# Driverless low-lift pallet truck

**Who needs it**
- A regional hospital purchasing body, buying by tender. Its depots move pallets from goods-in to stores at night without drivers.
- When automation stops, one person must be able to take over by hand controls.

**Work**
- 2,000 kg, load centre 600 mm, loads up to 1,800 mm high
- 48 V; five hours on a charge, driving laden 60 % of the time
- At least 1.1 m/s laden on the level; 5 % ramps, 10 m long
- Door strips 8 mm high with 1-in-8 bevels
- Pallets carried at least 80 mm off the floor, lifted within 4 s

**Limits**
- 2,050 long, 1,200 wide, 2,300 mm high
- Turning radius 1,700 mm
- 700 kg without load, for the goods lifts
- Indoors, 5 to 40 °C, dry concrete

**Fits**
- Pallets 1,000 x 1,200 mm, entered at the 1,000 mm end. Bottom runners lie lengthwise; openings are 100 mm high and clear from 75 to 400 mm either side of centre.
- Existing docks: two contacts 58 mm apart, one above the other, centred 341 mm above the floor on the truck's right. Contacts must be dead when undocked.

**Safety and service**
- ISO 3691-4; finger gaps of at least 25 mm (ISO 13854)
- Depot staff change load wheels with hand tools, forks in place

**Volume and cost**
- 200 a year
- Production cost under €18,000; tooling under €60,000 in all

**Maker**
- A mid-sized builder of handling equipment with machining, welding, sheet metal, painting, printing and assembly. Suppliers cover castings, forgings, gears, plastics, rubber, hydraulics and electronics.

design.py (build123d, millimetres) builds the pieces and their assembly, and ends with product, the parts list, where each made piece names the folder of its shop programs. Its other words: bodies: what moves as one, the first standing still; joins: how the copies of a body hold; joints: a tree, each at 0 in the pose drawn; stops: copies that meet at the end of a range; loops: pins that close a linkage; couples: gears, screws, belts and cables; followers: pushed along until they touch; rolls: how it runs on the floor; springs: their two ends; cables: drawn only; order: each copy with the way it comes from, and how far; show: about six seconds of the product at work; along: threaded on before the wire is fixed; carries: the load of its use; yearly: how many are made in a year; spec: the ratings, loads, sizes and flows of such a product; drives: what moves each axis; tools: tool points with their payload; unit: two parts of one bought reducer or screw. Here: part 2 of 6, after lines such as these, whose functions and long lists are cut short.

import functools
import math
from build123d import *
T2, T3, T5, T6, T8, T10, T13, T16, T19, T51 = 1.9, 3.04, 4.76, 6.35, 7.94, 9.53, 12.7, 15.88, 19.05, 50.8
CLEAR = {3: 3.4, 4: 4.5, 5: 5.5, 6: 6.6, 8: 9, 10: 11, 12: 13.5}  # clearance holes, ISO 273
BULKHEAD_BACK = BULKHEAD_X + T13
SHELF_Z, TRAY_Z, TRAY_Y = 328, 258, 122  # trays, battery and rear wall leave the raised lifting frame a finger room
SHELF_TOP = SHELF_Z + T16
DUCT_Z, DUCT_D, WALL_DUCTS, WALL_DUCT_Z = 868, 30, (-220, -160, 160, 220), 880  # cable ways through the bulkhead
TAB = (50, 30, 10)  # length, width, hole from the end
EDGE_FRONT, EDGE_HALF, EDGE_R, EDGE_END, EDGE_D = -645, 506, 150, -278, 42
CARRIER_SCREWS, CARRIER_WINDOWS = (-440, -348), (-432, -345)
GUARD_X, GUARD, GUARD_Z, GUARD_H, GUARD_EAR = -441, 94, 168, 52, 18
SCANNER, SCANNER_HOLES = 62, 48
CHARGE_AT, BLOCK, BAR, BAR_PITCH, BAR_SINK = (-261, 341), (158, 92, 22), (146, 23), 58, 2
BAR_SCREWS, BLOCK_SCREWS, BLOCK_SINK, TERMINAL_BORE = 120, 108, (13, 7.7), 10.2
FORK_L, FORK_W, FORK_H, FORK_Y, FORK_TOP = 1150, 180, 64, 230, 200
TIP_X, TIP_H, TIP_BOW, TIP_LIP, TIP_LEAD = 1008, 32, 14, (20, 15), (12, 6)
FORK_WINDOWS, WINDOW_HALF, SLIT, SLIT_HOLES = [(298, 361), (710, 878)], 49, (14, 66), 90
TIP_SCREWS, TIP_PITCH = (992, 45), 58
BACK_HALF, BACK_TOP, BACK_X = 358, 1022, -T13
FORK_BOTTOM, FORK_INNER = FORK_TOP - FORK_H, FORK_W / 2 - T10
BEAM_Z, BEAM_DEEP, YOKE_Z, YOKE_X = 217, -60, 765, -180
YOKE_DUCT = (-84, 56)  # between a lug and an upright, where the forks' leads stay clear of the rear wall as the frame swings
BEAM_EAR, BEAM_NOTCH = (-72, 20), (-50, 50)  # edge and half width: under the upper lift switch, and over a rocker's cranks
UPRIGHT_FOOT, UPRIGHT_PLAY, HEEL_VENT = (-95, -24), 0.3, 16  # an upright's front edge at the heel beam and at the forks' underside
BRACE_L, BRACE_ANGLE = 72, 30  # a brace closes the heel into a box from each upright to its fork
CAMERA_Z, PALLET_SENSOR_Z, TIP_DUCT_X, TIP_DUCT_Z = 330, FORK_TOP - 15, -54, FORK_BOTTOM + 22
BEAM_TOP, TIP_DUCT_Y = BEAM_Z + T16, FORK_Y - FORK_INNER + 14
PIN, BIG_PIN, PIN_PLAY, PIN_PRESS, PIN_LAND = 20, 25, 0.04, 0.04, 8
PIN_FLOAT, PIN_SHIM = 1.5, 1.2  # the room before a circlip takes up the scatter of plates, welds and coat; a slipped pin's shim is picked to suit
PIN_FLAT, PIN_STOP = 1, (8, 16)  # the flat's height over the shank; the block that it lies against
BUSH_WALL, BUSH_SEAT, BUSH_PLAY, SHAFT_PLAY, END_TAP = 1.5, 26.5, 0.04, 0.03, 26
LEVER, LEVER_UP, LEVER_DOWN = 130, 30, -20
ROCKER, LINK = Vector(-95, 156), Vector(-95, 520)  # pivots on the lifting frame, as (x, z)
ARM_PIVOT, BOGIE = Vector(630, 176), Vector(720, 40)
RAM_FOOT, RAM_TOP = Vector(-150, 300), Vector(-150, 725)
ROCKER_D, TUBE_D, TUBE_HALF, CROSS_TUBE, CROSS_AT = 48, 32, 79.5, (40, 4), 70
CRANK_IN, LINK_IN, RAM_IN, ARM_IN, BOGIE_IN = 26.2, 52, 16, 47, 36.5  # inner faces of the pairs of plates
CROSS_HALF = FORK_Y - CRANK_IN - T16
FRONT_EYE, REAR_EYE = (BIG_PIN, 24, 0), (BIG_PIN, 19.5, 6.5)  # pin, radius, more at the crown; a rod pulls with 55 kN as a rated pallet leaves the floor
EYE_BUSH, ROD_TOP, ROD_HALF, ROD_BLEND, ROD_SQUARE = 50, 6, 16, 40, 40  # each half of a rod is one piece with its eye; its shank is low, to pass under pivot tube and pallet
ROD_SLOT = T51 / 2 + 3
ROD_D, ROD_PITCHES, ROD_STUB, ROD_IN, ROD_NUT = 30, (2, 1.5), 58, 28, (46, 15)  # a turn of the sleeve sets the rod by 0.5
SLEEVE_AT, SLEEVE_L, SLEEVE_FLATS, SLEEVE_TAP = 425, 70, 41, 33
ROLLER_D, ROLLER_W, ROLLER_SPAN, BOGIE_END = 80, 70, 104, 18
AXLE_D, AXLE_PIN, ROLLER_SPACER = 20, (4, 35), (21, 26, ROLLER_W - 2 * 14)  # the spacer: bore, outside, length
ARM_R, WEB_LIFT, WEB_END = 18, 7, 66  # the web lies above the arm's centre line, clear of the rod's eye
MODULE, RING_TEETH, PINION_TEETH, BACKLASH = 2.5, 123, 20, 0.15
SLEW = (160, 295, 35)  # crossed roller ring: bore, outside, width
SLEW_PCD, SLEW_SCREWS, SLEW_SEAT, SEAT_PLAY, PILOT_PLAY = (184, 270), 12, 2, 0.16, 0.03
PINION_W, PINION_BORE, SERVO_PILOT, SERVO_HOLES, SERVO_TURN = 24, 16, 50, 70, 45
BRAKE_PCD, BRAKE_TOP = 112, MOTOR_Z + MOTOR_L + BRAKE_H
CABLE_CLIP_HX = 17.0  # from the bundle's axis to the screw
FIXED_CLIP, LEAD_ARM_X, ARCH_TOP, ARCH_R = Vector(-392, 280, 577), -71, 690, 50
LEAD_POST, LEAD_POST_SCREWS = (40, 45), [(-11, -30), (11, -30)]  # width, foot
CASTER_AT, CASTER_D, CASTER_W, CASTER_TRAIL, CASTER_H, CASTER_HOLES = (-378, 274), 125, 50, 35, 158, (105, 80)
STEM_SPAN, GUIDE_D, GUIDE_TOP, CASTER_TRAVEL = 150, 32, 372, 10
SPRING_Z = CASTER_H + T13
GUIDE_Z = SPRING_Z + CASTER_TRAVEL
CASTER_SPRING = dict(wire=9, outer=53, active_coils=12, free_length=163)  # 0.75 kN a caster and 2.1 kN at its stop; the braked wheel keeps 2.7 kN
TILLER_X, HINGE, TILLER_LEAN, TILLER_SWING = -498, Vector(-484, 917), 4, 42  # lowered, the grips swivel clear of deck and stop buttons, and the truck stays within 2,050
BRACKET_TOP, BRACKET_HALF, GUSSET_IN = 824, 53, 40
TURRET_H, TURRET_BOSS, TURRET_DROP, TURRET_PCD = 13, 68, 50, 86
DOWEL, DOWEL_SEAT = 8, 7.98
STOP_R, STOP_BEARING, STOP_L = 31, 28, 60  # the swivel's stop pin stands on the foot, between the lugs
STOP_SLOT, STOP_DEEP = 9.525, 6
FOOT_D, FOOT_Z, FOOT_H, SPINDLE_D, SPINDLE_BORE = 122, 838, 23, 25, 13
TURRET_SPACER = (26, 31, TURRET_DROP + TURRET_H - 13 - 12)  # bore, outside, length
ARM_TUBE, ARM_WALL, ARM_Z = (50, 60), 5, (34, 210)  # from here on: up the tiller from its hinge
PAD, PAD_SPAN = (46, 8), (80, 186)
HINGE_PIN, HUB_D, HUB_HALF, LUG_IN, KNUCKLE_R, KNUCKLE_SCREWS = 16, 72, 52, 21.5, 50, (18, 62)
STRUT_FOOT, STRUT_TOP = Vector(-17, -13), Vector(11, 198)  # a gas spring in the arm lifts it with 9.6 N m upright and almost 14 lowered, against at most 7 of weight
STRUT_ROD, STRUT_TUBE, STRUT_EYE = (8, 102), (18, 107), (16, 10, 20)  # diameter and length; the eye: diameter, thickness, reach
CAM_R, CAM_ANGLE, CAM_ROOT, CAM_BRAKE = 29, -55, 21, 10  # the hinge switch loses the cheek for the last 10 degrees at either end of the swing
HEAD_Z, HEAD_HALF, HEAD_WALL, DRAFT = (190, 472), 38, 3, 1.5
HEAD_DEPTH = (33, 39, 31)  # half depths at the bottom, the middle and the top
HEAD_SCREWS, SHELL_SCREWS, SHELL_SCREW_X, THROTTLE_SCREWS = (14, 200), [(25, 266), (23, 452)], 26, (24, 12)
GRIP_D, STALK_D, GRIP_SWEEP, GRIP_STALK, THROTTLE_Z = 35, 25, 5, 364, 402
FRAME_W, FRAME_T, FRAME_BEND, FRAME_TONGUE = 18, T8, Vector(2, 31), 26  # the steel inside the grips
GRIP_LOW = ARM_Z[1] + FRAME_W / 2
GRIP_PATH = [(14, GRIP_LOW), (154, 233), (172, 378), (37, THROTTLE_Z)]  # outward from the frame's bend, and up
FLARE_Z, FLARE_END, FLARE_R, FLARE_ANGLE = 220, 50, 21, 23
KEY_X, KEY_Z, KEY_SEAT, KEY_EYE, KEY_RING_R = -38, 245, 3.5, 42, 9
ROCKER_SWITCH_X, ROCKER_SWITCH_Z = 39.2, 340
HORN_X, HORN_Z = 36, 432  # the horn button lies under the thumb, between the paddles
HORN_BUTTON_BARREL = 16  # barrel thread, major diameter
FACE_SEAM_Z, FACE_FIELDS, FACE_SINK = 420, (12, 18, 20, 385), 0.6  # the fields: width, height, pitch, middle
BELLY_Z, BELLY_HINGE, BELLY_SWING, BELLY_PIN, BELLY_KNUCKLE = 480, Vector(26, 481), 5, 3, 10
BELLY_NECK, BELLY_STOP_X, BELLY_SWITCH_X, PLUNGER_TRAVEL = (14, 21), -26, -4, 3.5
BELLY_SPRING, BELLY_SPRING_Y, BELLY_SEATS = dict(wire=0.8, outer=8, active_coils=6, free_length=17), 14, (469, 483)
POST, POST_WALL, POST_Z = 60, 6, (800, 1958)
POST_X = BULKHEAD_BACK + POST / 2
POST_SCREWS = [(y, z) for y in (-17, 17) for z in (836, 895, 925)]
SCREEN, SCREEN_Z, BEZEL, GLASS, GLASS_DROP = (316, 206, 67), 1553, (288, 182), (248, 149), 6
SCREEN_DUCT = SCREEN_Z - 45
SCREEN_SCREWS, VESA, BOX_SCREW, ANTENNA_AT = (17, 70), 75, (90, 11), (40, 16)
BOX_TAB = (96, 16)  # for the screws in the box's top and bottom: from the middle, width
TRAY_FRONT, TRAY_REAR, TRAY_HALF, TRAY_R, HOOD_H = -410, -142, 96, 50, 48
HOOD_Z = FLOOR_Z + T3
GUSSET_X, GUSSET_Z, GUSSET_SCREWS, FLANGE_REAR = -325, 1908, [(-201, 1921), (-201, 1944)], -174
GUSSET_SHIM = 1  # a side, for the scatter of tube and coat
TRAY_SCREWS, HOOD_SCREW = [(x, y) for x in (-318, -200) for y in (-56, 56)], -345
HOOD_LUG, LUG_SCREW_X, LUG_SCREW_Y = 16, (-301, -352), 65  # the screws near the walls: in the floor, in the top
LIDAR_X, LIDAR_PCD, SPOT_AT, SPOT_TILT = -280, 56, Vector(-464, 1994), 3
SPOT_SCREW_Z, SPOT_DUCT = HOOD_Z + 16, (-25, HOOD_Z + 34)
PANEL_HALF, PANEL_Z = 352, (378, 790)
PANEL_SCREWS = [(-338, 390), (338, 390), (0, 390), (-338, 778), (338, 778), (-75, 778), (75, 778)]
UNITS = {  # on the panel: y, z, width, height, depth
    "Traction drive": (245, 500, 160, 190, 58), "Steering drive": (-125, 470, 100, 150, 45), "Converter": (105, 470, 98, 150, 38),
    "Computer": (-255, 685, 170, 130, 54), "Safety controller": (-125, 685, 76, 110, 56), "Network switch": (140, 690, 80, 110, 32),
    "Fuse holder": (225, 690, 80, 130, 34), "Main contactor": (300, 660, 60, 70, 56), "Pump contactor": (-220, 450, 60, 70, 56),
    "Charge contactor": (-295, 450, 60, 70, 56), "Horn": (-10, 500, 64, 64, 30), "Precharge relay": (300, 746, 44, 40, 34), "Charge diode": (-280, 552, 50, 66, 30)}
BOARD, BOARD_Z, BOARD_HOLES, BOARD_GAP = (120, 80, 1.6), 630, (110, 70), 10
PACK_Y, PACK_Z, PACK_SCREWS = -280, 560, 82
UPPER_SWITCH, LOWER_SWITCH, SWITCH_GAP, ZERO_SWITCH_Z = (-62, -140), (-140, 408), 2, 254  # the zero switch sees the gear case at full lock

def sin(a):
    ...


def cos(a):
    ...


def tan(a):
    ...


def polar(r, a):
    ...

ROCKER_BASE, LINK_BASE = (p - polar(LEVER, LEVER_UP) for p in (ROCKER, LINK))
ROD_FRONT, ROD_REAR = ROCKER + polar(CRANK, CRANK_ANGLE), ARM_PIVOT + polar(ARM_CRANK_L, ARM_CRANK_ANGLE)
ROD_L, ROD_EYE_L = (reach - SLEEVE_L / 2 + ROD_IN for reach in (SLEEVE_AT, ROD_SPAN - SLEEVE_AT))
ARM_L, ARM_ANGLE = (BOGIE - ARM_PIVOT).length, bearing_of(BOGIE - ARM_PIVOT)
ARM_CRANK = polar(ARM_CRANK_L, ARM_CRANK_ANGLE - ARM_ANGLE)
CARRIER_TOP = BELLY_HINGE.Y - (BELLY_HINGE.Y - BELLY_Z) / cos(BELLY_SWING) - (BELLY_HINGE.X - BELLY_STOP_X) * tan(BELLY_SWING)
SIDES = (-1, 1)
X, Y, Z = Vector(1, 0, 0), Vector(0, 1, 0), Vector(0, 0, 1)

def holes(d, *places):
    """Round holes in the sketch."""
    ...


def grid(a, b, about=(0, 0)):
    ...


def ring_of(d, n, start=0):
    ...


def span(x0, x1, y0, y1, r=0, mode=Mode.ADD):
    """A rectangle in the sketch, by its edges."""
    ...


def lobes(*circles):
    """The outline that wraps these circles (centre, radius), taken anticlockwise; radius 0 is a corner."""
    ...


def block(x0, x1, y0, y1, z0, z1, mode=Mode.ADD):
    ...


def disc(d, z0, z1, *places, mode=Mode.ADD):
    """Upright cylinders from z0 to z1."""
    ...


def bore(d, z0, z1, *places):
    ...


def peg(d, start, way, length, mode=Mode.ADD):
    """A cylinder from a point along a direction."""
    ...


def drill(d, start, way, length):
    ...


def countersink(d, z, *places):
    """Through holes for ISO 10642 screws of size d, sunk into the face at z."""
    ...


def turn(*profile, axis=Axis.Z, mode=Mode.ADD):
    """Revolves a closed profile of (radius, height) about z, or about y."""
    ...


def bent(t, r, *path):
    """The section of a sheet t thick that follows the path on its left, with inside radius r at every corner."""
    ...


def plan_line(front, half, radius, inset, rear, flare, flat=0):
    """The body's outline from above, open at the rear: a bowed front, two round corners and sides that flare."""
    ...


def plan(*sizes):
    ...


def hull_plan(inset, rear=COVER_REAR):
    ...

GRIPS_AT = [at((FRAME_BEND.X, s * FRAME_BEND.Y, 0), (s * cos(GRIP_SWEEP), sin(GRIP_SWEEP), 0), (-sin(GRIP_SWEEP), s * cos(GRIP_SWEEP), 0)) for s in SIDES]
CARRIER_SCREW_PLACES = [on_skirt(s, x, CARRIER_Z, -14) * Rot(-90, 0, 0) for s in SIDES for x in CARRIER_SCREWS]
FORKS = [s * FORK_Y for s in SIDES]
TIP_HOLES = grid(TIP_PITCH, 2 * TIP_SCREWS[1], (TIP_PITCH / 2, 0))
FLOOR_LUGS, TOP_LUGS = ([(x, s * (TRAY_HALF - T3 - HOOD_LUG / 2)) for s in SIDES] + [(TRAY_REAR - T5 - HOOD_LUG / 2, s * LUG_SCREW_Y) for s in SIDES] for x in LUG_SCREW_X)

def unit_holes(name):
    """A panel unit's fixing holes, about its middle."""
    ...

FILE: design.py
def make_bumper_carrier():
    with BuildPart() as carrier:
        with BuildSketch():
            add(plan(EDGE_FRONT, EDGE_HALF, EDGE_R, 6, EDGE_END, 0))
            add(hull_plan(-1, 0), mode=Mode.SUBTRACT)
            holes(CLEAR[8], *[(p.position.X, p.position.Y) for p in CARRIER_SCREW_PLACES])
            for side in SIDES:
                for x in CARRIER_WINDOWS:
                    span(x - 30, x + 30, side * 432, side * 472, 10, Mode.SUBTRACT)
                with Locations(Location((-548, side * 424), side * 38)):
                    RectangleRounded(70, 30, 10, mode=Mode.SUBTRACT)
        extrude(amount=T6)
    return carrier.part


def make_contact_edge():
    path = plan_line(EDGE_FRONT, EDGE_HALF, EDGE_R, 0, EDGE_END, 0)
    with BuildPart() as edge:
        with BuildSketch(Plane((EDGE_END, -EDGE_HALF, 0), x_dir=Y, z_dir=X)):
            Circle(EDGE_D / 2)
            span(6, EDGE_D, -T6 / 2, T6 / 2, mode=Mode.SUBTRACT)  # grips the carrier
            holes(14, (-8, 0))  # the switching chamber
        sweep(path=path)
    return edge.part


def make_edge_cap():
    with BuildPart() as cap:
        disc(EDGE_D + 2, 0, 10)
        fillet(cap.edges().sort_by(Axis.Z)[-1], 4)
    return cap.part


def make_scanner_guard():
    half, edge = GUARD / 2, GUARD / 2 - 2 * T2
    with BuildPart() as guard:
        extrude(Plane.XZ.offset(edge) * bent(T2, T2, (half, -GUARD_H), (half, 0), (-half, 0), (-half, -GUARD_H)), 2 * edge, dir=Y)
        extrude(Plane.YZ * bent(T2, T2, (edge, 0), (-half, 0), (-half, -GUARD_H)), edge - 1, both=True)
        for side in SIDES:
            ear = [(half, edge - 4), (half, half - T2), (half + GUARD_EAR + 1, half - T2)]
            extrude(Plane.XY.offset(-GUARD_H) * bent(T2, T2, *[(side * x, y) for x, y in ear[::side]]), GUARD_H - 10, dir=Z)
            drill(CLEAR[5], (side * (half + GUARD_EAR / 2 + 1), half, -30), -Y, T2)
        block(-half - 1, half + 1, edge - 3, half, -10, 1, Mode.SUBTRACT)
        bore(CLEAR[3], -T2, 0, *grid(SCANNER_HOLES, SCANNER_HOLES, (0, -6)))
    return guard.part


def make_charging_block():
    with BuildPart() as holder:
        with BuildSketch():
            RectangleRounded(*BLOCK[:2], 5)
        extrude(amount=BLOCK[2])
        with BuildSketch(Plane.XY.offset(BLOCK[2])):
            with GridLocations(0, BAR_PITCH, 1, 2):
                RectangleRounded(BAR[0] + 0.6, BAR[1] + 0.6, 5.3)
        extrude(amount=-BAR_SINK, mode=Mode.SUBTRACT)
        bore(5, 0, BLOCK[2], *grid(BAR_SCREWS, BAR_PITCH))
        bore(TERMINAL_BORE, 0, BLOCK[2], *[(0, s * BAR_PITCH / 2) for s in SIDES])
        with Locations(*[(s * BLOCK_SCREWS / 2, 0, BLOCK[2]) for s in SIDES]):
            CounterBoreHole(CLEAR[5] / 2, BLOCK_SINK[0] / 2, BLOCK_SINK[1])
        bore(11, BLOCK[2] - 4, BLOCK[2])
    return holder.part


def make_charging_bar():
    with BuildPart() as bar:
        with BuildSketch():
            RectangleRounded(*BAR, 5)
        extrude(amount=T6)
        countersink(5, T6, *[(s * BAR_SCREWS / 2, 0) for s in SIDES])
        countersink(6, T6, (0, 0))
    return bar.part


# ---------------------------------------------------------------- lifting frame

def make_fork_top():
    with BuildPart() as top:
        with BuildSketch():
            with BuildLine():
                Polyline((FORK_L, FORK_W / 2), (0, FORK_W / 2), (0, -FORK_W / 2), (FORK_L, -FORK_W / 2))
                ThreePointArc((FORK_L, -FORK_W / 2), (FORK_L + TIP_BOW, 0), (FORK_L, FORK_W / 2))
            make_face()
            for x0, x1 in FORK_WINDOWS:
                span(x0, x1, -WINDOW_HALF, WINDOW_HALF, 8, Mode.SUBTRACT)
            span(ARM_PIVOT.X - SLIT[0] / 2, ARM_PIVOT.X + SLIT[0] / 2, -SLIT[1] / 2, SLIT[1] / 2, 4, Mode.SUBTRACT)
            holes(CLEAR[6], *[(ARM_PIVOT.X, s * SLIT_HOLES / 2) for s in SIDES])
            span(-20, 110, -ROD_SLOT, ROD_SLOT, 8, Mode.SUBTRACT)  # room for the pull rod
        extrude(amount=T6)
        countersink(4, T6, *[(TIP_SCREWS[0] + x, y) for x, y in TIP_HOLES])
    return top.part


def make_fork_side():
    top, step, lip = FORK_TOP - T6, FORK_TOP - TIP_H, TIP_X + TIP_LIP[0]
    with BuildPart() as side:
        with BuildSketch():
            Polygon((0, FORK_BOTTOM), (lip - TIP_LEAD[0], FORK_BOTTOM), (lip, FORK_BOTTOM + TIP_LEAD[1]), (lip, FORK_BOTTOM + TIP_LIP[1]), (TIP_X, FORK_BOTTOM + TIP_LIP[1]), (TIP_X, step),
                    (FORK_L, step), (FORK_L, top), (0, top), align=None)
            fillet(side.vertices().filter_by(lambda v: v.X == TIP_X), 5)
            holes(PIN, ARM_PIVOT)
        extrude(amount=T10)
    return side.part


def make_fork_tip():
    with BuildPart() as tip:
        with BuildSketch():
            span(-FORK_INNER, FORK_INNER, 0, TIP_H - T6)
        extrude(amount=T10)
    return tip.part


def make_back_plate():
    with BuildPart() as back:
        with BuildSketch():
            span(-BACK_HALF, BACK_HALF, FORK_BOTTOM, BACK_TOP, 7)
            for y in FORKS:
                span(y - ROD_SLOT, y + ROD_SLOT, FORK_BOTTOM - 20, FORK_TOP + 7, 8, Mode.SUBTRACT)
                holes(14, (math.copysign(TIP_DUCT_Y, y), TIP_DUCT_Z))
            span(-42, 42, CAMERA_Z - 11, CAMERA_Z + 11, 8, Mode.SUBTRACT)
            holes(CLEAR[4], (-56, CAMERA_Z), (56, CAMERA_Z))
            holes(12, (0, PALLET_SENSOR_Z))
        extrude(amount=-BACK_X)
    return back.part


def make_cheek():
    x = BACK_X - ROCKER.X
    with BuildPart() as cheek:
        with BuildSketch():
            lobes(((0, 0), ROCKER_D / 2), ((x, FORK_BOTTOM - ROCKER.Y), 0), ((x, BEAM_Z - ROCKER.Y), 0), ((BEAM_DEEP - ROCKER.X, BEAM_Z - ROCKER.Y), 0))
            holes(PIN, (0, 0))
            holes(14, Vector(TIP_DUCT_X, TIP_DUCT_Z) - ROCKER)  # for a tip sensor's lead
        extrude(amount=T10)
    return cheek.part


def make_heel_beam():
    with BuildPart() as beam:
        with BuildSketch():
            span(BEAM_DEEP, BACK_X, -FORK_Y - FORK_W / 2 - 10, FORK_Y + FORK_W / 2 + 10)
            for side, y in zip(SIDES, FORKS):
                span(BEAM_EAR[0], BACK_X - 10, side * (UPPER_SWITCH[1] - BEAM_EAR[1]), side * (UPPER_SWITCH[1] + BEAM_EAR[1]), 6)
                span(BEAM_DEEP - 10, BEAM_NOTCH[0], y - BEAM_NOTCH[1], y + BEAM_NOTCH[1], 8, Mode.SUBTRACT)
        extrude(amount=T16)
    return beam.part


def make_heel_brace():
    half = (FORK_Y - FORK_W) / 2
    with BuildPart() as brace:
        with BuildSketch():
            span(0, BRACE_L, -half, half)
        extrude(amount=T10)
    return brace.part


def make_upright():
    with BuildPart() as upright:
        with BuildSketch():
            Polygon((UPRIGHT_FOOT[0], BEAM_Z), (UPRIGHT_FOOT[1], FORK_BOTTOM), (BACK_X, FORK_BOTTOM), (BACK_X, YOKE_Z), (YOKE_X, YOKE_Z), (YOKE_X, RAM_TOP.Y - 30),
                    (LINK.X - 26, RAM_TOP.Y - 80), (LINK.X - 26, LINK.Y - 20), align=None)
            span(BEAM_DEEP - UPRIGHT_PLAY, 0, BEAM_Z - UPRIGHT_PLAY, BEAM_TOP, mode=Mode.SUBTRACT)  # it straddles the heel beam
            holes(HEEL_VENT, (BACK_X, BEAM_Z))
            holes(PIN, LINK)
            holes(38, RAM_TOP)  # the cylinder's pin goes in through here
        extrude(amount=T10)
    return upright.part


def make_yoke():
    with BuildPart() as yoke:
        with BuildSketch():
            span(YOKE_X, BACK_X, -FORK_W / 2 - 6, FORK_W / 2 + 6)
            holes(22, YOKE_DUCT)
        extrude(amount=T16)
    return yoke.part


def make_ram_top_lug():
    top = YOKE_Z - RAM_TOP.Y
    with BuildPart() as lug:
        with BuildSketch():
            lobes(((0, 0), 26), ((70, top), 0), ((-28, top), 0))
            holes(BIG_PIN, (0, 0))
        extrude(amount=T16)
    return lug.part


# ---------------------------------------------------------------- linkage

def bushed_tube(d, half):
    """A tube with a seat for a bush in each end."""
    seat, deep = PIN / 2 + BUSH_WALL, half - BUSH_SEAT
    end = [(d / 2, half - 1), (d / 2 - 1, half), (seat + 0.5, half), (seat, half - 0.5), (seat, deep), (PIN / 2 + 0.5, deep - 0.6)]
    with BuildPart() as tube:
        turn(*end, *[(r, -z) for r, z in end[::-1]])
    return tube.part


def tapped_shaft(d, low, high, thread):
    """Ground shafting, tapped at both ends."""
    with BuildPart() as shaft:
        disc(d, low, high)
        chamfer(shaft.edges().filter_by(GeomType.CIRCLE), 0.8)
        bore(thread, high - END_TAP, high)
        bore(thread, low, low + END_TAP)
    return shaft.part


def make_rocker_tube():
    return bushed_tube(ROCKER_D, TUBE_HALF)


def make_cross_tube():  # turns both rockers as one, and so keeps the chassis upright to the forks
    with BuildPart() as tube:
        disc(CROSS_TUBE[0], -CROSS_HALF, CROSS_HALF)
        bore(CROSS_TUBE[0] - 2 * CROSS_TUBE[1], -CROSS_HALF, CROSS_HALF)
        drill(4, (0, 0, 0), -Y, CROSS_TUBE[0])  # vent
    return tube.part


def make_pivot_tube():
    return bushed_tube(TUBE_D, TUBE_HALF)


def make_rocker_crank():
    with BuildPart() as crank:
        with BuildSketch():
            lobes(((0, 0), 30.5), (ROD_FRONT - ROCKER, FRONT_EYE[1]), (ROCKER_BASE - ROCKER, 22))
            with Locations(Location((0, 0), LEVER_UP - LEVER_DOWN)):  # lowered, it reaches no deeper than its tube
                span(-40, 40, -40, 6 - ROCKER_D / 2, mode=Mode.SUBTRACT)
            holes(ROCKER_D + 0.4, (0, 0))
            holes(BIG_PIN, ROD_FRONT - ROCKER)
            holes(PIN, ROCKER_BASE - ROCKER)
        extrude(amount=T16)
    return crank.part


def make_link_plate():
    with BuildPart() as link:
        with BuildSketch():
            lobes(((0, 0), 26), ((LEVER, 0), 26))
            holes(TUBE_D + 0.4, (0, 0), (LEVER, 0))
        extrude(amount=T13)
    return link.part


def rod_blank(length, eye, spare=0):
    """Half a pull rod as it is cut from plate, with its eye at the origin, a square end along z, and x toward the floor."""
    (pin, r, crown), square, end = eye, length - ROD_STUB - ROD_SQUARE, length + spare
    with BuildPart() as blank:
        with BuildSketch(Plane.XZ) as outline:
            lobes(((0, 0), r), ((0, -crown), r)) if crown else Circle(r)
            Polygon((ROD_HALF, 0), (ROD_HALF, end), (-ROD_HALF, end), (-ROD_HALF, square), (-ROD_TOP, square - 30), (-ROD_TOP, 0), align=None)
            fillet(outline.vertices().filter_by(lambda v: 1 < v.Y < square - 1), ROD_BLEND)
            holes(pin + 2 * BUSH_WALL, (0, 0))
        extrude(amount=T51 / 2, both=True)
    return blank.part


def rod_half(length, eye):
    r, shoulder = ROD_D / 2, length - ROD_STUB
    with BuildPart() as rod:
        add(rod_blank(length, eye))
        turn((r, shoulder), (T51, shoulder), (T51, length), (r - 1.5, length), (r, length - 1.5), mode=Mode.SUBTRACT)
    return rod.part


def make_rod_eye():  # the rear half, threaded M30 x 1.5
    return rod_half(ROD_EYE_L, REAR_EYE)


def make_rod():  # the front half, threaded M30 x 2
    return rod_half(ROD_L, FRONT_EYE)


def make_rod_sleeve():  # tapped M30 x 2 from its front end and M30 x 1.5 from the other
    with BuildPart() as sleeve:
        hexagon(SLEEVE_FLATS, 0, SLEEVE_L)
        bore(ROD_D - ROD_PITCHES[1], 0, SLEEVE_L)
        bore(ROD_D, 0, SLEEVE_TAP)
        bore(ROD_D, SLEEVE_L - SLEEVE_TAP, SLEEVE_L)
    return sleeve.part


def make_arm_plate():
    with BuildPart() as arm:
        with BuildSketch():
            lobes((ARM_CRANK, ARM_R), ((ARM_L, 0), ARM_R), ((6, 14), 0), ((-6, -14), 0))
            holes(TUBE_D + 0.2, (0, 0))
            holes(BIG_PIN, ARM_CRANK)
            holes(PIN, (ARM_L, 0))
        extrude(amount=T16)
    return arm.part


def make_arm_lug():  # lies hard against an arm plate, so that the rod's pull reaches the pivot's bush by a short way
    with BuildPart() as lug:
        with BuildSketch():
            lobes((ARM_CRANK, ARM_R), ((WEB_END, WEB_LIFT), 0), ((0, WEB_LIFT), 0), ((-6, -14), 0))
            holes(TUBE_D + 0.2, (0, 0))
            holes(BIG_PIN, ARM_CRANK)
        extrude(amount=T19)
    return lug.part


def make_arm_web():  # welded along the pivot tube, which it stiffens in the line of the rod
    with BuildPart() as web:
        with BuildSketch():
            span(math.sqrt((TUBE_D / 2) ** 2 - WEB_LIFT ** 2), WEB_END, -ARM_IN, ARM_IN)
        extrude(amount=T8)
    return web.part


def make_bogie_plate():
    with BuildPart() as plate:
        with BuildSketch():
            for side in SIDES:
                lobes(((0, 0), 25), ((side * ROLLER_SPAN / 2, 0), BOGIE_END))
            holes(PIN + 2 * BUSH_WALL, (0, 0))
            holes(AXLE_D, *[(s * ROLLER_SPAN / 2, 0) for s in SIDES])
        extrude(amount=T10)
        for side in SIDES:  # for the axles' spring pins
            drill(AXLE_PIN[0], (side * ROLLER_SPAN / 2, -25, T10 / 2), Y, 50)
    return plate.part


def make_roller_axle():  # slips through both bogie plates and two 6204 bearings; with its spring pins out, a roller is changed on the truck
    with BuildPart() as axle:
        disc(AXLE_D - SHAFT_PLAY, -BOGIE_IN - T10, BOGIE_IN + T10)
        chamfer(axle.edges().filter_by(GeomType.CIRCLE), 0.8)
        for side in SIDES:
            drill(AXLE_PIN[0], (-AXLE_D, 0, side * (BOGIE_IN + T10 / 2)), X, 2 * AXLE_D)
    return axle.part


def spacer(inner, outer, length):
    """A tube between the inner rings of two bearings."""
    with BuildPart() as tube:
        disc(outer, 0, length)
        chamfer(tube.edges().filter_by(GeomType.CIRCLE), 0.3)
        bore(inner, 0, length)
    return tube.part


def make_roller_spacer():
    return spacer(*ROLLER_SPACER)


def pivot_pin(d, name):
    """A headed pin with a DIN 471 groove past its grip. On the bench, the land under its head is pressed into the first lug.
    Inside the hull, where no press reaches, it slips in by hand, and a flat on its head keeps it from turning."""
    r, land, root, groove = (d - PIN_PLAY) / 2, (d + PIN_PRESS) / 2, CLIP_GROOVE[d] / 2, -GRIPS[name] - PIN_FLOAT
    neck = [(r, 0)] if name in SLIPPED else [(land, 0), (land, -PIN_LAND), (r, -PIN_LAND - 0.5)]
    with BuildPart() as pin:
        turn((0, 3), (d / 2 + 2.2, 3), (d / 2 + 3, 2.2), (d / 2 + 3, 0), *neck, (r, groove), (root, groove), (root, groove - 1.3), (r, groove - 1.3), (r, groove - 3.3),
             (r - 1, groove - 4.3), (0, groove - 4.3))
        if name in SLIPPED:
            block(d / 2 + PIN_FLAT, d, -d, d, 0, 3, Mode.SUBTRACT)
    return pin.part


CLIP_GROOVE = {20: 19, 25: 23.9}
GRIPS = {"Long pin": FORK_W, "Arm pin": 2 * (ARM_IN + T16), "Crank pin": 2 * (CRANK_IN + T16), "Ram pin": 2 * (RAM_IN + T16)}
GRIPS.update({"Eye pin": GRIPS["Arm pin"], "Link pin": GRIPS["Long pin"], "Rocker pin": GRIPS["Crank pin"]})
SLIPPED = {"Link pin": PIN, "Rocker pin": PIN, "Ram pin": BIG_PIN}
BIG_PINS = ("Eye pin", "Crank pin", "Ram pin")


def make_long_pin():
    return pivot_pin(PIN, "Long pin")


def make_arm_pin():
    return pivot_pin(PIN, "Arm pin")


def make_eye_pin():  # takes the rod's pull at the arm
    return pivot_pin(BIG_PIN, "Eye pin")


def make_crank_pin():
    return pivot_pin(BIG_PIN, "Crank pin")


def make_link_pin():
    return pivot_pin(PIN, "Link pin")


def make_rocker_pin():
    return pivot_pin(PIN, "Rocker pin")


def make_ram_pin():
    return pivot_pin(BIG_PIN, "Ram pin")


def make_pin_stop():
    with BuildPart() as stop:
        with BuildSketch():
            span(0, PIN_STOP[0], -PIN_STOP[1] / 2, PIN_STOP[1] / 2)
        extrude(amount=T5)
    return stop.part


# ---------------------------------------------------------------- steering gears, lead brackets and caster springs

def involute_gear(teeth):
    """The outline of a 20 degree spur gear, with a tooth on +x."""
    pitch = MODULE * teeth / 2
    base, root, tip = pitch * cos(20), pitch - 1.25 * MODULE, pitch + MODULE
    roll = lambda r: math.degrees(math.sqrt(r * r - base * base) / base - math.acos(base / r))
    half = lambda r: 90 / teeth - math.degrees(BACKLASH / 2 / pitch) + roll(pitch) - roll(max(r, base))
    start, edges = max(root, base), []
    for k in range(teeth):
        point = lambda r, s, k=k: polar(r, k * 360 / teeth + s * half(r))
        for s in SIDES:
            edges.append(Edge.make_three_point_arc(point(start, s), point(pitch, s), point(tip, s)))
            if start > root:
                edges.append(Edge.make_line(point(root, s), point(start, s)))
        edges += [Edge.make_line(point(tip, -1), point(tip, 1)), Edge.make_line(point(root, 1), point(root, -1, k + 1))]
    return Face(Wire(edges))


def pilot_bore():
    r = SLEW[0] / 2
    with BuildPart() as pilot:
        turn((0, 0), (r + 1, 0), (r, 1), (r, T19 - 1), (r + 1, T19), (0, T19))
    return pilot.part


def make_ring_gear():
    with BuildPart() as gear:
        extrude(involute_gear(RING_TEETH), T19, dir=Z)
        add(pilot_bore(), mode=Mode.SUBTRACT)
        bore(CLEAR[10], 0, T19, *ring_of(SLEW_PCD[0], SLEW_SCREWS, 15))
    return gear.part


def make_pinion():
    with BuildPart() as gear:
        extrude(involute_gear(PINION_TEETH), PINION_W, dir=Z)
        bore(PINION_BORE, 0, PINION_W)
        block(0, PINION_BORE / 2 + 2.3, -2.5, 2.5, 0, PINION_W, Mode.SUBTRACT)  # keyway 5, DIN 6885
    return gear.part


def make_lead_arm():  # lies under the brake's two front screws, and carries the clip that turns with the motor
    screws, drop, side = ring_of(BRAKE_PCD, 3)[1:], BRAKE_TOP - FIXED_CLIP.Z, (-10, CABLE_CLIP_HX + 9)
    with BuildPart() as arm:
        with BuildSketch():
            lobes((screws[0], 9), ((LEAD_ARM_X + 8, side[1]), 0), ((LEAD_ARM_X + 8, side[0]), 0), (screws[1], 9))
            holes(54, (0, 0))  # round the encoder
            holes(CLEAR[6], *screws)
        extrude(amount=T3)
        extrude(Plane.XZ.offset(-side[0]) * bent(T3, T3, (LEAD_ARM_X + 8, T3), (LEAD_ARM_X, T3), (LEAD_ARM_X, -drop - 10)), side[1] - side[0], dir=Y)
        drill(CLEAR[6], (LEAD_ARM_X, CABLE_CLIP_HX, -drop), X, T3)
    return arm.part


def make_lead_post():  # stands on the shelf, and carries the fixed clip
    (width, foot), high = LEAD_POST, FIXED_CLIP.Z - SHELF_TOP
    with BuildPart() as post:
        extrude(Plane.YZ * bent(T5, T5, (-foot, 0), (0, 0), (0, high + 5)), width / 2, both=True)
        bore(CLEAR[6], 0, T5, *LEAD_POST_SCREWS)
        drill(CLEAR[6], (0, 0, high - CABLE_CLIP_HX), -Y, T5)
    return post.part

def make_caster_carrier():
    with BuildPart() as carrier:
        with BuildSketch():
            corners = [(p, 13) for p in grid(*CASTER_HOLES)]
            lobes(((STEM_SPAN / 2, 0), 28), corners[3], corners[1], ((-STEM_SPAN / 2, 0), 28), corners[0], corners[2])
            holes(8, *grid(*CASTER_HOLES))
            holes(CLEAR[8], *[(s * STEM_SPAN / 2, 0) for s in SIDES])
        extrude(amount=T13)
    return carrier.part


def make_caster_stem():
    return tapped_shaft(PIN, 0, GUIDE_TOP - SPRING_Z, 8)


def make_caster_guide():
    return bushed_tube(GUIDE_D, (GUIDE_TOP - GUIDE_Z) / 2)


def make_caster_spring():
    with BuildPart() as spring:
        disc(CASTER_SPRING["outer"], 0, SHELF_Z - SPRING_Z)
        bore(CASTER_SPRING["outer"] - 2 * CASTER_SPRING["wire"], 0, SHELF_Z - SPRING_Z)
    return spring.part


# ---------------------------------------------------------------- tiller

STOP_ANGLE = 90  # the stop pin's way to either side
STOP_ARC = STOP_ANGLE - math.degrees((STOP_SLOT - DOWEL) / 2 / STOP_R)


def make_turret():  # seats for two 6005 bearings
    r, boss, seat = BRACKET_HALF, TURRET_BOSS / 2, 46.98 / 2
    with BuildPart() as turret:
        turn((seat, TURRET_H), (r - 0.8, TURRET_H), (r, TURRET_H - 0.8), (r, 0), (boss, 0), (boss, 1 - TURRET_DROP), (boss - 1, -TURRET_DROP), (seat, -TURRET_DROP),
             (seat, 12 - TURRET_DROP), (21, 12 - TURRET_DROP), (21, TURRET_H - 13), (seat, TURRET_H - 13))
        with BuildSketch(Plane.XY.offset(TURRET_H)):
            SlotArc(CenterArc((0, 0), STOP_R, STOP_BEARING - STOP_ARC, 2 * STOP_ARC), STOP_SLOT)
        extrude(amount=-STOP_DEEP, mode=Mode.SUBTRACT)
        with Locations(*[(x, y, TURRET_H) for x, y in ring_of(TURRET_PCD, 4, 45)]):
            CounterSinkHole(CLEAR[6] / 2, 1.12 * 6, TURRET_H, 90)
        bore(4, -TURRET_DROP, 12 - TURRET_DROP, (29, 0), (-29, 0))
    return turret.part


SPINDLE_CLIP = BRACKET_TOP - TURRET_DROP - FOOT_Z  # under the lower bearing


def make_turret_spacer():
    return spacer(*TURRET_SPACER)


def make_spindle():  # hollow for the tiller's leads; it slips through its bearings by hand
    r, root, end = (SPINDLE_D - SHAFT_PLAY) / 2, CLIP_GROOVE[25] / 2, SPINDLE_CLIP - 20
    with BuildPart() as spindle:
        turn((SPINDLE_BORE / 2, FOOT_H - 1), (11.7, FOOT_H - 1), (12.53, FOOT_H - 1.8), (12.53, 0), (15.5, 0), (15.5, -2), (r, -2), (r, SPINDLE_CLIP), (root, SPINDLE_CLIP),
             (root, SPINDLE_CLIP - 1.3), (r, SPINDLE_CLIP - 1.3), (r, end + 1), (r - 1, end), (SPINDLE_BORE / 2, end))
    return spindle.part


def make_tiller_foot():
    r = FOOT_D / 2
    with BuildPart() as foot:
        turn((SPINDLE_D / 2, 0), (r - 1, 0), (r, 1), (r, FOOT_H - 6), (r - 6, FOOT_H), (SPINDLE_D / 2, FOOT_H))
        bore(DOWEL_SEAT, 0, FOOT_H, polar(STOP_R, STOP_BEARING))
    return foot.part


def make_hinge_lug():  # its two flats stop the arm, upright and lowered
    low, h, flat = FOOT_Z + FOOT_H - HINGE.Y, ARM_Z[0], ARM_TUBE[0] / 2
    up, down = 90 + TILLER_LEAN, 90 + TILLER_LEAN + TILLER_SWING
    knee = polar(h / cos(TILLER_SWING / 2), (up + down) / 2)
    with BuildPart() as lug:
        with BuildSketch() as outline:
            Polygon((12, low), (36, low), (34, 0), polar(h, up) + polar(flat, up - 90), knee, polar(h, down) + polar(flat, down + 90), (-40, -12), (12, -40), align=None)
            fillet(outline.vertices().sort_by_distance(knee)[0], h + 4)
            holes(HINGE_PIN + 2, (0, 0))
            holes(8, polar(CAM_R, CAM_ANGLE))  # for the hinge switch
            holes(DOWEL_SEAT, STRUT_FOOT)
        extrude(amount=T8)
    return lug.part


def make_tiller_arm():
    with BuildPart() as arm:
        with BuildSketch(Plane.XY.offset(ARM_Z[0])):
            RectangleRounded(*ARM_TUBE, ARM_WALL + 2)
            RectangleRounded(ARM_TUBE[0] - 2 * ARM_WALL, ARM_TUBE[1] - 2 * ARM_WALL, 2, mode=Mode.SUBTRACT)
        extrude(amount=ARM_Z[1] - ARM_Z[0])
        for side in SIDES:
            drill(5, (-ARM_TUBE[0] / 2, side * KNUCKLE_SCREWS[0], KNUCKLE_SCREWS[1]), X, ARM_WALL)
            drill(5, (ARM_TUBE[0] / 2, side * HEAD_SCREWS[0], HEAD_SCREWS[1]), -X, ARM_WALL)
        drill(DOWEL_SEAT, (STRUT_TOP.X, -ARM_TUBE[1] / 2, STRUT_TOP.Y), Y, ARM_TUBE[1])  # for the gas spring's pin
    return arm.part


def make_arm_pad():
    with BuildPart() as pad:
        block(-ARM_TUBE[0] / 2 - PAD[1], -ARM_TUBE[0] / 2, -PAD[0] / 2, PAD[0] / 2, *PAD_SPAN)
        fillet(pad.edges().group_by(Axis.X)[0], 3)
    return pad.part


def cheek_outline(grow=0):
    with BuildSketch() as outline:
        lobes(((0, 0), HUB_D / 2 + grow), ((18 + grow, 82 + grow), 0), ((-18 - grow, 82 + grow), 0))
    return outline.face()


def make_tiller_cheek():
    with BuildPart() as cheek:
        with BuildSketch():
            add(cheek_outline())
            for a in (CAM_ANGLE - TILLER_LEAN, CAM_ANGLE - TILLER_LEAN - TILLER_SWING):  # two notches leave a cam sector for the hinge switch
                Polygon((0, 0), polar(HUB_D, a - CAM_BRAKE), polar(HUB_D, a + CAM_BRAKE), align=None, mode=Mode.SUBTRACT)
            Circle(CAM_ROOT)
            holes(HINGE_PIN + SHAFT_PLAY, (0, 0))
        extrude(amount=T5)
    return cheek.part


def make_hub_cap():
    r, h = HUB_D / 2, HUB_HALF - ARM_TUBE[1] / 2 - T5
    with BuildPart() as cap:
        turn((CLEAR[8] / 2, 0), (r, 0), (r, h - 5), (r - 5, h), (CLEAR[8] / 2, h))
        countersink(8, h, (0, 0))
    return cap.part


def make_hinge_pin():
    half = ARM_TUBE[1] / 2 + T5
    return tapped_shaft(HINGE_PIN, -half, half, 8)


def make_knuckle():
    half, front, r = ARM_TUBE[1] / 2 + T5, -ARM_TUBE[0] / 2, KNUCKLE_R
    with BuildPart() as shell:
        with BuildSketch(Plane.XZ):
            lobes(((0, 0), r), ((front, 74), 0), ((front - 5, 74), 0))
            Polygon((front, 80), (front, 0), (0, 0), polar(70, 222), (-80, -47), (-80, 80), align=None, mode=Mode.INTERSECT)
            add(cheek_outline(0.4), mode=Mode.SUBTRACT)
        extrude(amount=half, both=True)
        with BuildSketch(Plane.XZ):  # open underneath for the lugs
            Circle(r - 3)
            Polygon((0, 0), polar(80, 196), polar(80, 250), align=None)
        extrude(amount=half - 4.4, both=True, mode=Mode.SUBTRACT)
        block(front - 5, front, 5 - half, half - 5, KNUCKLE_SCREWS[1] - 14, 74)
        block(-r - 1, -r + 6, -7, 7, -20, 4, Mode.SUBTRACT)  # the cables' way when the arm is down
        for side in SIDES:
            drill(CLEAR[5], (front, side * KNUCKLE_SCREWS[0], KNUCKLE_SCREWS[1]), -X, 20)
            drill(10.5, (front - 4, side * KNUCKLE_SCREWS[0], KNUCKLE_SCREWS[1]), -X, 20)
    return shell.part


@functools.cache
def head_half(w):
    """The rear half of the tiller head as a solid, w inside its face, with draft from the parting at x = 0."""
    (low, high), (a, b, c) = HEAD_Z, HEAD_DEPTH
    with BuildPart() as body:
        with BuildSketch(Plane.XZ):
            with BuildLine():
                foot, top = (a - w, low + w + a * tan(DRAFT)), (c - w, high - w - c * tan(DRAFT))
                ThreePointArc(foot, (b - w, 330), top)
                Polyline(top, (0, high - w), (0, low + w), foot)
            make_face()
        extrude(amount=HEAD_HALF + 1, both=True)
        for side in SIDES:
            split(bisect_by=Plane((0, side * (HEAD_HALF - w), 0), z_dir=(sin(DRAFT), side * cos(DRAFT), 0)), keep=Keep.BOTTOM)
        fillet([e for e in body.edges() if e.length > 200 and e.center().X > 1], 11 - w)
        fillet([e for e in body.edges() if e.length < 200 and e.center().X > 1], 4 - w)
        for side in SIDES:  # the flares that take the grips' lower ends
            start, end, r = HEAD_HALF - 5 - w / 2, FLARE_END + w, FLARE_R - w / cos(FLARE_ANGLE)
            cone = Solid.make_cone(r + (FLARE_END - start) * tan(FLARE_ANGLE), r - w * tan(FLARE_ANGLE), end - start, Plane((0, side * start, FLARE_Z), x_dir=-X, z_dir=Y * side))
            add(cone.split(Plane.YZ, Keep.TOP))
    return body.part


def head_notches():
    """The ways through the parting: for the arm, the belly button's carrier, both ends of the grips and the throttle."""
    notches = [Solid.make_cylinder(d / 2, 200, Plane((0, -100, z), x_dir=-X, z_dir=Y)) for d, z in ((GRIP_D + 3, FLARE_Z), (STALK_D + 4, GRIP_STALK), (12.4, THROTTLE_Z))]
    for deep, half, r, z in ((ARM_TUBE[0] / 2 + 0.1, ARM_TUBE[1] / 2 + 0.3, ARM_WALL + 2, HEAD_Z[0] - 46), (BELLY_NECK[0] + 0.2, BELLY_NECK[1] + 0.2, 0.5, HEAD_Z[1] - 5)):
        with BuildSketch() as notch:
            Polygon((0, -half - deep * tan(DRAFT)), (deep, -half), (deep, half), (0, half + deep * tan(DRAFT)), align=None)
            fillet(notch.vertices().group_by(Axis.X)[-1], r)
        notches.append(Solid.extrude(Pos(0, 0, z) * notch.face(), Z * 51))
    return notches


def tapered(d, x, y, z):
    """A boss or a pin along x, d across at x and growing by the draft."""
    return Solid.make_cone(d / 2, d / 2 + 45 * tan(DRAFT / 1.5), 45, Plane((x, y, z), z_dir=X))


def core_pin(d, x, y, z):
    return Solid.make_cone(d / 2, d / 2 - 45 * tan(0.55), 45, Plane((x, y, z), z_dir=X))


def head_counterbores(rear):
    """Each half takes the heads of two shell screws; the rear one also those that hold it to the arm."""
    y, z = SHELL_SCREWS[rear]
    return [tapered(8.4, SHELL_SCREW_X, s * y, z) for s in SIDES] + [tapered(10.2, ARM_TUBE[0] / 2 + 4, s * HEAD_SCREWS[0], HEAD_SCREWS[1]) for s in SIDES] * rear


def head_shell(rear):
    """A half of the tiller head, open toward -x."""
    outside, floor = head_half(1), head_half(HEAD_WALL)
    (y, z), (far_y, far_z) = SHELL_SCREWS[rear], SHELL_SCREWS[1 - rear]
    with BuildPart() as shell:
        add(head_half(0))
        add(floor, mode=Mode.SUBTRACT)
        for side in SIDES:  # bosses
            add(tapered(10.8, 0, side * y, z) & outside)
            add(core_pin(4.9, 0, side * y, z), mode=Mode.SUBTRACT)
            for start in [(0, side * far_y, far_z)] + [(14, side * THROTTLE_SCREWS[0], THROTTLE_Z + side * THROTTLE_SCREWS[1])] * rear:
                add(tapered(8.2, *start) & outside)
                add(core_pin(3.35, *start) & floor, mode=Mode.SUBTRACT)
            if rear:
                add(tapered(15, ARM_TUBE[0] / 2, side * HEAD_SCREWS[0], HEAD_SCREWS[1]) & outside)
                drill(CLEAR[5], (20, side * HEAD_SCREWS[0], HEAD_SCREWS[1]), X, 30)
        if rear:  # a flat seat for the lift rocker
            block(ROCKER_SWITCH_X - 2, ROCKER_SWITCH_X, -21.5, 21.5, ROCKER_SWITCH_Z - 32.5, ROCKER_SWITCH_Z + 32.5)
            block(30, ROCKER_SWITCH_X - HEAD_WALL, -19.5, 19.5, ROCKER_SWITCH_Z - 30.5, ROCKER_SWITCH_Z + 30.5, Mode.SUBTRACT)
            block(30, 50, -16, 16, ROCKER_SWITCH_Z - 27, ROCKER_SWITCH_Z + 27, Mode.SUBTRACT)
            add(Solid.make_cone(17, 15, 6, Plane((HORN_X - 6, 0, HORN_Z), z_dir=X)) - floor)  # one for the horn button
            drill(24, (HORN_X - HEAD_WALL, 0, HORN_Z), -X, 5)
            drill(HORN_BUTTON_BARREL + 0.2, (25, 0, HORN_Z), X, 25)
        else:  # and one for the key switch
            add(Solid.make_cone(16, 15, 3, Plane((-KEY_X - 3, 0, KEY_Z), z_dir=X)))
            drill(26, (-KEY_X - KEY_SEAT, 0, KEY_Z), -X, 5)
            drill(19.3, (25, 0, KEY_Z), X, 25)
            with BuildSketch(Plane.YZ, mode=Mode.PRIVATE) as marks:  # a seam across the face, and two fields under it
                span(-27, 27, FACE_SEAM_Z - 0.5, FACE_SEAM_Z + 0.5)
                with Locations(*[(s * FACE_FIELDS[2] / 2, FACE_FIELDS[3]) for s in SIDES]):
                    RectangleRounded(*FACE_FIELDS[:2], 2)
            add([Solid.extrude(Plane.YZ * face, X * 50) - head_half(FACE_SINK) for face in marks.sketch_local.faces()], mode=Mode.SUBTRACT)
        add(head_notches() + head_counterbores(rear), mode=Mode.SUBTRACT)
    return shell.part


def make_rear_shell():
    return head_shell(True)


def make_front_shell():
    return head_shell(False)


def grip_line():
    with BuildLine() as line:
        FilletPolyline(*GRIP_PATH, radius=50)
    return line.wire()


def frame_wing():
    """One loop of the grips' frame, in its own plane."""
    top = GRIP_PATH[-1]
    with BuildSketch() as wing:
        with BuildLine():
            add(grip_line())
            Line((-5, GRIP_LOW), GRIP_PATH[0])
            Polyline(top, (top[0], GRIP_STALK), (-5, GRIP_STALK))
            offset(amount=FRAME_W / 2)
        make_face()
    return wing.face()


def make_grip_frame():
    t = FRAME_T
    face = FRAME_BEND + Vector(t / 2, t / 2 * tan(GRIP_SWEEP / 2))
    tip, half = face + polar(220, 90 + GRIP_SWEEP), ARM_TUBE[1] / 2 - ARM_WALL
    with BuildPart() as frame:
        for place in GRIPS_AT:
            extrude(place * frame_wing(), 2 * t, both=True)
        for z in (GRIP_LOW, GRIP_STALK):
            block(-2 * t, 2 * t, -FRAME_BEND.Y, FRAME_BEND.Y, z - FRAME_W / 2, z + FRAME_W / 2)
        block(-2 * t, 2 * t, -FRAME_W / 2, FRAME_W / 2, GRIP_LOW, GRIP_STALK)
        block(-2 * t, 2 * t, -half, half, ARM_Z[1] - FRAME_TONGUE, ARM_Z[1])
        block(-2 * t, 2 * t, -STRUT_EYE[1] / 2 - 0.5, STRUT_EYE[1] / 2 + 0.5, ARM_Z[1] - FRAME_TONGUE, ARM_Z[1] - 2, Mode.SUBTRACT)  # guides the gas spring's eye
        extrude(bent(t, 2 * t, (tip.X, -tip.Y), (face.X, -face.Y), face, tip), HEAD_Z[1], dir=Z, mode=Mode.INTERSECT)
    return frame.part


def make_grip():
    path = grip_line()
    top = path @ 1
    with BuildPart() as grip:
        with BuildSketch(Plane(path @ 0, z_dir=path % 0)):
            Circle(GRIP_D / 2)
        sweep(path=path)
        with Locations(top):
            Sphere(GRIP_D / 2 + 0.5)
        peg(STALK_D + 1, top, -Y, top.Y - GRIP_STALK)
        with Locations((top.X, GRIP_STALK)):
            Sphere(STALK_D / 2 + 1.5)
        peg(STALK_D, (top.X, GRIP_STALK, 0), -X, top.X - 3)
        extrude(frame_wing(), FRAME_T / 2, both=True, mode=Mode.SUBTRACT)
        # three rows of dimples on each face
        dimples = []
        for k in range(3, 29):
            middle, outward = path @ (k / 30), (path % (k / 30)).cross(Z)
            for a in (-28, 0, 28):
                floor = middle + outward * (GRIP_D / 2 * sin(a))
                dimples += [Solid.make_cylinder(1.8, 5, Plane(floor + Z * s * (GRIP_D / 2 * cos(a) - 1.6), z_dir=Z * s)) for s in SIDES]
        add(dimples, mode=Mode.SUBTRACT)
    return grip.part


def make_paddle():
    with BuildPart() as paddle:
        with BuildSketch():
            for side in SIDES:
                lobes(((0, 0), 21), ((side * 27, 43), 10))
        extrude(amount=9)
        with BuildSketch(Plane.XY.offset(9)):  # thumb pads
            for side in SIDES:
                lobes(((side * 20, 31), 8), ((side * 27, 43), 9))
        extrude(amount=8)
        fillet(paddle.edges().group_by(Axis.Z)[-1], 4)
        with BuildSketch():
            Circle(7.92 / 2)
            span(-5, 5, 3, 5, mode=Mode.SUBTRACT)  # the throttle shaft's flat
        extrude(amount=9, mode=Mode.SUBTRACT)
    return paddle.part


BELLY_SPRINGS = [(BELLY_SWITCH_X, s * BELLY_SPRING_Y) for s in SIDES]
CARRIER_FOOT = HEAD_Z[1] - HEAD_WALL - 3.7


def make_belly_button():  # a flap, hinged at its rear edge
    x, z = BELLY_HINGE.X, BELLY_HINGE.Y - BELLY_Z
    with BuildPart() as button:
        with BuildSketch(Plane.XZ):
            with BuildLine():
                Polyline((-43, -1), (-43, -4), (-36, -4), (-34, 0), (37, 0), (37, 3))
                ThreePointArc((37, 3), (0, 12), (-43, -1))
            make_face()
        extrude(amount=HEAD_HALF, both=True)
        with BuildSketch(Plane.XY.offset(-5)):
            with Locations((-3, 0)):
                RectangleRounded(79, 2 * HEAD_HALF - 1, 13)
        extrude(amount=20, mode=Mode.INTERSECT)
        peg(8, (x, -22, z), Y, 44)  # the hinge and the springs' seats
        drill(9, (x, -BELLY_KNUCKLE - 0.3, z), Y, 2 * BELLY_KNUCKLE + 0.6)
        drill(BELLY_PIN + 0.3, (x, -HEAD_HALF, z), Y, 2 * HEAD_HALF)
        bore(BELLY_SPRING["outer"] + 0.8, 0, BELLY_SEATS[1] - BELLY_Z, *BELLY_SPRINGS)
    return button.part


def make_belly_carrier():  # caught between the shells; its front edge stops the flap, and its rear ledge holds it against the springs
    (deep, half), x, z = BELLY_NECK, BELLY_HINGE.X, BELLY_HINGE.Y
    seat, roof = HEAD_Z[1] + 0.05, [(u, HEAD_Z[1] - HEAD_WALL - 0.15 - abs(u) * tan(DRAFT)) for u in (20, 0, -20)]
    with BuildPart() as carrier:
        with BuildSketch(Plane.XZ):
            Polygon((BELLY_STOP_X, seat), (36, seat), (36, BELLY_Z), (32, BELLY_Z), (32, CARRIER_TOP), (BELLY_STOP_X, CARRIER_TOP), align=None)
            Polygon(*roof, (-20, CARRIER_FOOT), (20, CARRIER_FOOT), align=None)
        extrude(amount=half + 4, both=True)
        block(-deep, deep, -half, half, CARRIER_FOOT, CARRIER_TOP)
        block(x - 3.5, x + 3.5, -BELLY_KNUCKLE, BELLY_KNUCKLE, CARRIER_TOP, z)
        peg(7, (x, -BELLY_KNUCKLE, z), Y, 2 * BELLY_KNUCKLE)
        drill(BELLY_PIN, (x, -half, z), Y, 2 * half)
        with Locations((BELLY_SWITCH_X, 0, CARRIER_TOP)):
            CounterBoreHole(6.15, 8.2, 2)
        bore(BELLY_SPRING["outer"] + 0.8, BELLY_SEATS[0], CARRIER_TOP, *BELLY_SPRINGS)
    return carrier.part


def make_belly_spring():
    with BuildPart() as spring:
        disc(BELLY_SPRING["outer"], 0, BELLY_SEATS[1] - BELLY_SEATS[0])
        bore(BELLY_SPRING["outer"] - 2 * BELLY_SPRING["wire"], 0, BELLY_SEATS[1] - BELLY_SEATS[0])
    return spring.part


# ---------------------------------------------------------------- post, screen and head

def make_post():
    with BuildPart() as post:
        with BuildSketch(Plane.XY.offset(POST_Z[0])):
            RectangleRounded(POST, POST, POST_WALL + 2)
            RectangleRounded(POST - 2 * POST_WALL, POST - 2 * POST_WALL, 2, mode=Mode.SUBTRACT)
        extrude(amount=POST_Z[1] - POST_Z[0])
        for y, z in POST_SCREWS:
            drill(6, (-POST / 2, y, z), X, POST_WALL)
        for y, z in grid(2 * SCREEN_SCREWS[0], 2 * SCREEN_SCREWS[1], (0, SCREEN_Z)):
            drill(6, (-POST / 2, y, z), X, POST_WALL)
        drill(30, (-POST / 2, 0, DUCT_Z), X, POST_WALL)
        drill(20, (-POST / 2, 0, SCREEN_DUCT), X, POST_WALL)
        for x, z in GUSSET_SCREWS:
            drill(6, (x - POST_X, -POST, z), Y, 2 * POST)
    return post.part


def make_screen_back():
    half, high = SCREEN[0] / 2 - T2, SCREEN[1] / 2 - T2 - 0.5
    with BuildPart() as back:
        extrude(Plane.XZ * bent(T3, T3, (-half, 22), (-half, 0), (half, 0), (half, 22)), high - 1, both=True)
        for x, y in grid(2 * BOX_TAB[0], SCREEN[1] - 2 * T2):  # tabs between relief cuts
            side, wide = math.copysign(1, y), BOX_TAB[1] / 2
            block(x - wide - T3 - 0.5, x + wide + T3 + 0.5, y - side * 10, y, 0, T3, Mode.SUBTRACT)
            extrude(Plane.YZ.offset(x) * bent(T3, T3, *[(y - side * 10, 0), (y, 0), (y, 20)][::int(side)]), wide, both=True)
            drill(3, (x, y, BOX_SCREW[1] + 3), Y * -side, T3)
        bore(CLEAR[6], 0, T3, *grid(2 * SCREEN_SCREWS[0], 2 * SCREEN_SCREWS[1]))
        bore(CLEAR[4], 0, T3, *grid(VESA, VESA))  # VESA 75
        bore(20, 0, T3, (0, SCREEN_DUCT - SCREEN_Z))
        for side in SIDES:
            drill(3, (-SCREEN[0], side * BOX_SCREW[0], BOX_SCREW[1] + 3), X, 2 * SCREEN[0])
    return back.part


def make_screen_box():
    (w, h, deep), edge = SCREEN, 2 * T2
    with BuildPart() as box:
        extrude(Plane.XZ * bent(T2, T2, (w / 2, 0), (w / 2, deep), (-w / 2, deep), (-w / 2, 0)), h / 2 - edge - 0.3, both=True)
        extrude(Plane.YZ * bent(T2, T2, (h / 2, 0), (h / 2, deep), (-h / 2, deep), (-h / 2, 0)), w / 2 - edge - 0.3, both=True)
        with BuildSketch(Plane.XY.offset(deep)):
            RectangleRounded(*BEZEL, 4)
        extrude(amount=-T2, mode=Mode.SUBTRACT)
        for side in SIDES:
            drill(CLEAR[3], (-w, side * BOX_SCREW[0], BOX_SCREW[1] + 3), X, 2 * w)
            drill(CLEAR[3], (side * BOX_TAB[0], -h, BOX_SCREW[1] + 3), Y, 2 * h)
        drill(6.5, (-ANTENNA_AT[0], h / 2, ANTENNA_AT[1]), -Y, T2)
        for x, z in [(0, 0), *ring_of(14, 6), *ring_of(28, 12)]:  # the speaker's holes
            drill(4, (x - 108, -h / 2, z + 32), Y, T2)
    return box.part


def make_head_gusset():
    with BuildPart() as gusset:
        with BuildSketch():
            Polygon((GUSSET_X, POST_Z[1]), (BULKHEAD_BACK, GUSSET_Z), (BULKHEAD_BACK + POST, GUSSET_Z), (BULKHEAD_BACK + POST, POST_Z[1]), align=None)
            holes(CLEAR[6], *GUSSET_SCREWS)
        extrude(amount=T3)
    return gusset.part


GUSSET_RUN = Vector(GUSSET_X - BULKHEAD_BACK, POST_Z[1] - GUSSET_Z)


def make_head_web():
    with BuildPart() as web:
        with BuildSketch():
            span(3, GUSSET_RUN.length - T3 * abs(GUSSET_RUN.X) / GUSSET_RUN.Y, -POST / 2 - GUSSET_SHIM, POST / 2 + GUSSET_SHIM)
        extrude(amount=T3)
    return web.part


def make_head_flange():
    with BuildPart() as flange:
        with BuildSketch():
            span(GUSSET_X - 4, FLANGE_REAR, -70, 70, 5)
            holes(CLEAR[6], *TRAY_SCREWS)
            holes(40, (POST_X, 0))
        extrude(amount=T5)
    return flange.part


def tray_outline(inset, rear):
    with BuildSketch() as outline:
        span(TRAY_FRONT + inset, rear, inset - TRAY_HALF, TRAY_HALF - inset)
        fillet(outline.vertices().group_by(Axis.X)[0], TRAY_R - inset)
    return outline.face()


def make_tray_floor():
    with BuildPart() as floor:
        with BuildSketch():
            add(tray_outline(0, TRAY_REAR + 6))
            holes(CLEAR[6], *TRAY_SCREWS)
            holes(CLEAR[5], *[(HOOD_SCREW, s * (TRAY_HALF - T3 - TAB[0] + TAB[2])) for s in SIDES])
            holes(CLEAR[4], *FLOOR_LUGS)
            holes(40, (POST_X, 0))
        extrude(amount=T3)
    return floor.part


def make_hood_wall():
    with BuildPart() as wall:
        extrude(bent(T3, TRAY_R - T3, (TRAY_REAR, TRAY_HALF), (TRAY_FRONT, TRAY_HALF), (TRAY_FRONT, -TRAY_HALF), (TRAY_REAR, -TRAY_HALF)), HOOD_H, dir=Z)
        drill(CLEAR[6], (TRAY_FRONT, 0, SPOT_SCREW_Z - HOOD_Z), X, T3)
        drill(10, (TRAY_FRONT, SPOT_DUCT[0], SPOT_DUCT[1] - HOOD_Z), X, T3)
    return wall.part


def make_hood_end():
    with BuildPart() as end:
        with BuildSketch():
            span(T3 - TRAY_HALF, TRAY_HALF - T3, 0, HOOD_H)
        extrude(amount=T3)
    return end.part


def make_hood_lug():
    with BuildPart() as lug:
        with BuildSketch():
            Rectangle(HOOD_LUG, HOOD_LUG)
            holes(4, (0, 0))
        extrude(amount=T5)
    return lug.part


def make_hood_top():
    with BuildPart() as top:
        with BuildSketch():
            add(tray_outline(0, TRAY_REAR))
            holes(CLEAR[4], *[(LIDAR_X + x, y) for x, y in ring_of(LIDAR_PCD, 4, 45)])
            holes(CLEAR[4], *TOP_LUGS)
            holes(16, (LIDAR_X, 0))
        extrude(amount=T3)
    return top.part


# ---------------------------------------------------------------- electrical panel and board

def make_panel():
    with BuildPart() as panel:
        with BuildSketch():
            span(-PANEL_HALF, PANEL_HALF, *PANEL_Z, 8)
            span(-56, 56, 690, 900, 8, Mode.SUBTRACT)
            holes(CLEAR[6], *[(-y, z) for y, z in PANEL_SCREWS])
            holes(5, *[(a - y, b + z) for name, (y, z, *_) in UNITS.items() for a, b in unit_holes(name)])
            holes(3, *grid(*BOARD_HOLES, (0, BOARD_Z)))
            holes(22, *[(s * PACK_SCREWS / 2 - PACK_Y, PACK_Z) for s in SIDES])  # the power pack's screws are reached through these
        extrude(amount=T8)
    return panel.part


def make_io_board():
    with BuildPart() as board:
        with BuildSketch():
            RectangleRounded(*BOARD[:2], 3)
            holes(3.2, *grid(*BOARD_HOLES))
        extrude(amount=BOARD[2])
    return board.part


# ---------------------------------------------------------------- standard parts

KEY_SIZE = {2: 2, 3: 2.5, 4: 3, 5: 4, 6: 5, 8: 6, 10: 8, 12: 10}
CAP_HEAD = {3: 5.5, 4: 7, 5: 8.5, 6: 10, 8: 13, 10: 16, 12: 18}
BUTTON_HEAD = {3: 5.7, 4: 7.6, 5: 9.5, 6: 10.5, 8: 14}


def hexagon(across_flats, z0, z1, mode=Mode.ADD):
    extrude(Face(Wire.make_polygon([(x, y, z0) for x, y in ring_of(across_flats / cos(30), 6)])), z1 - z0, dir=Z, mode=mode)
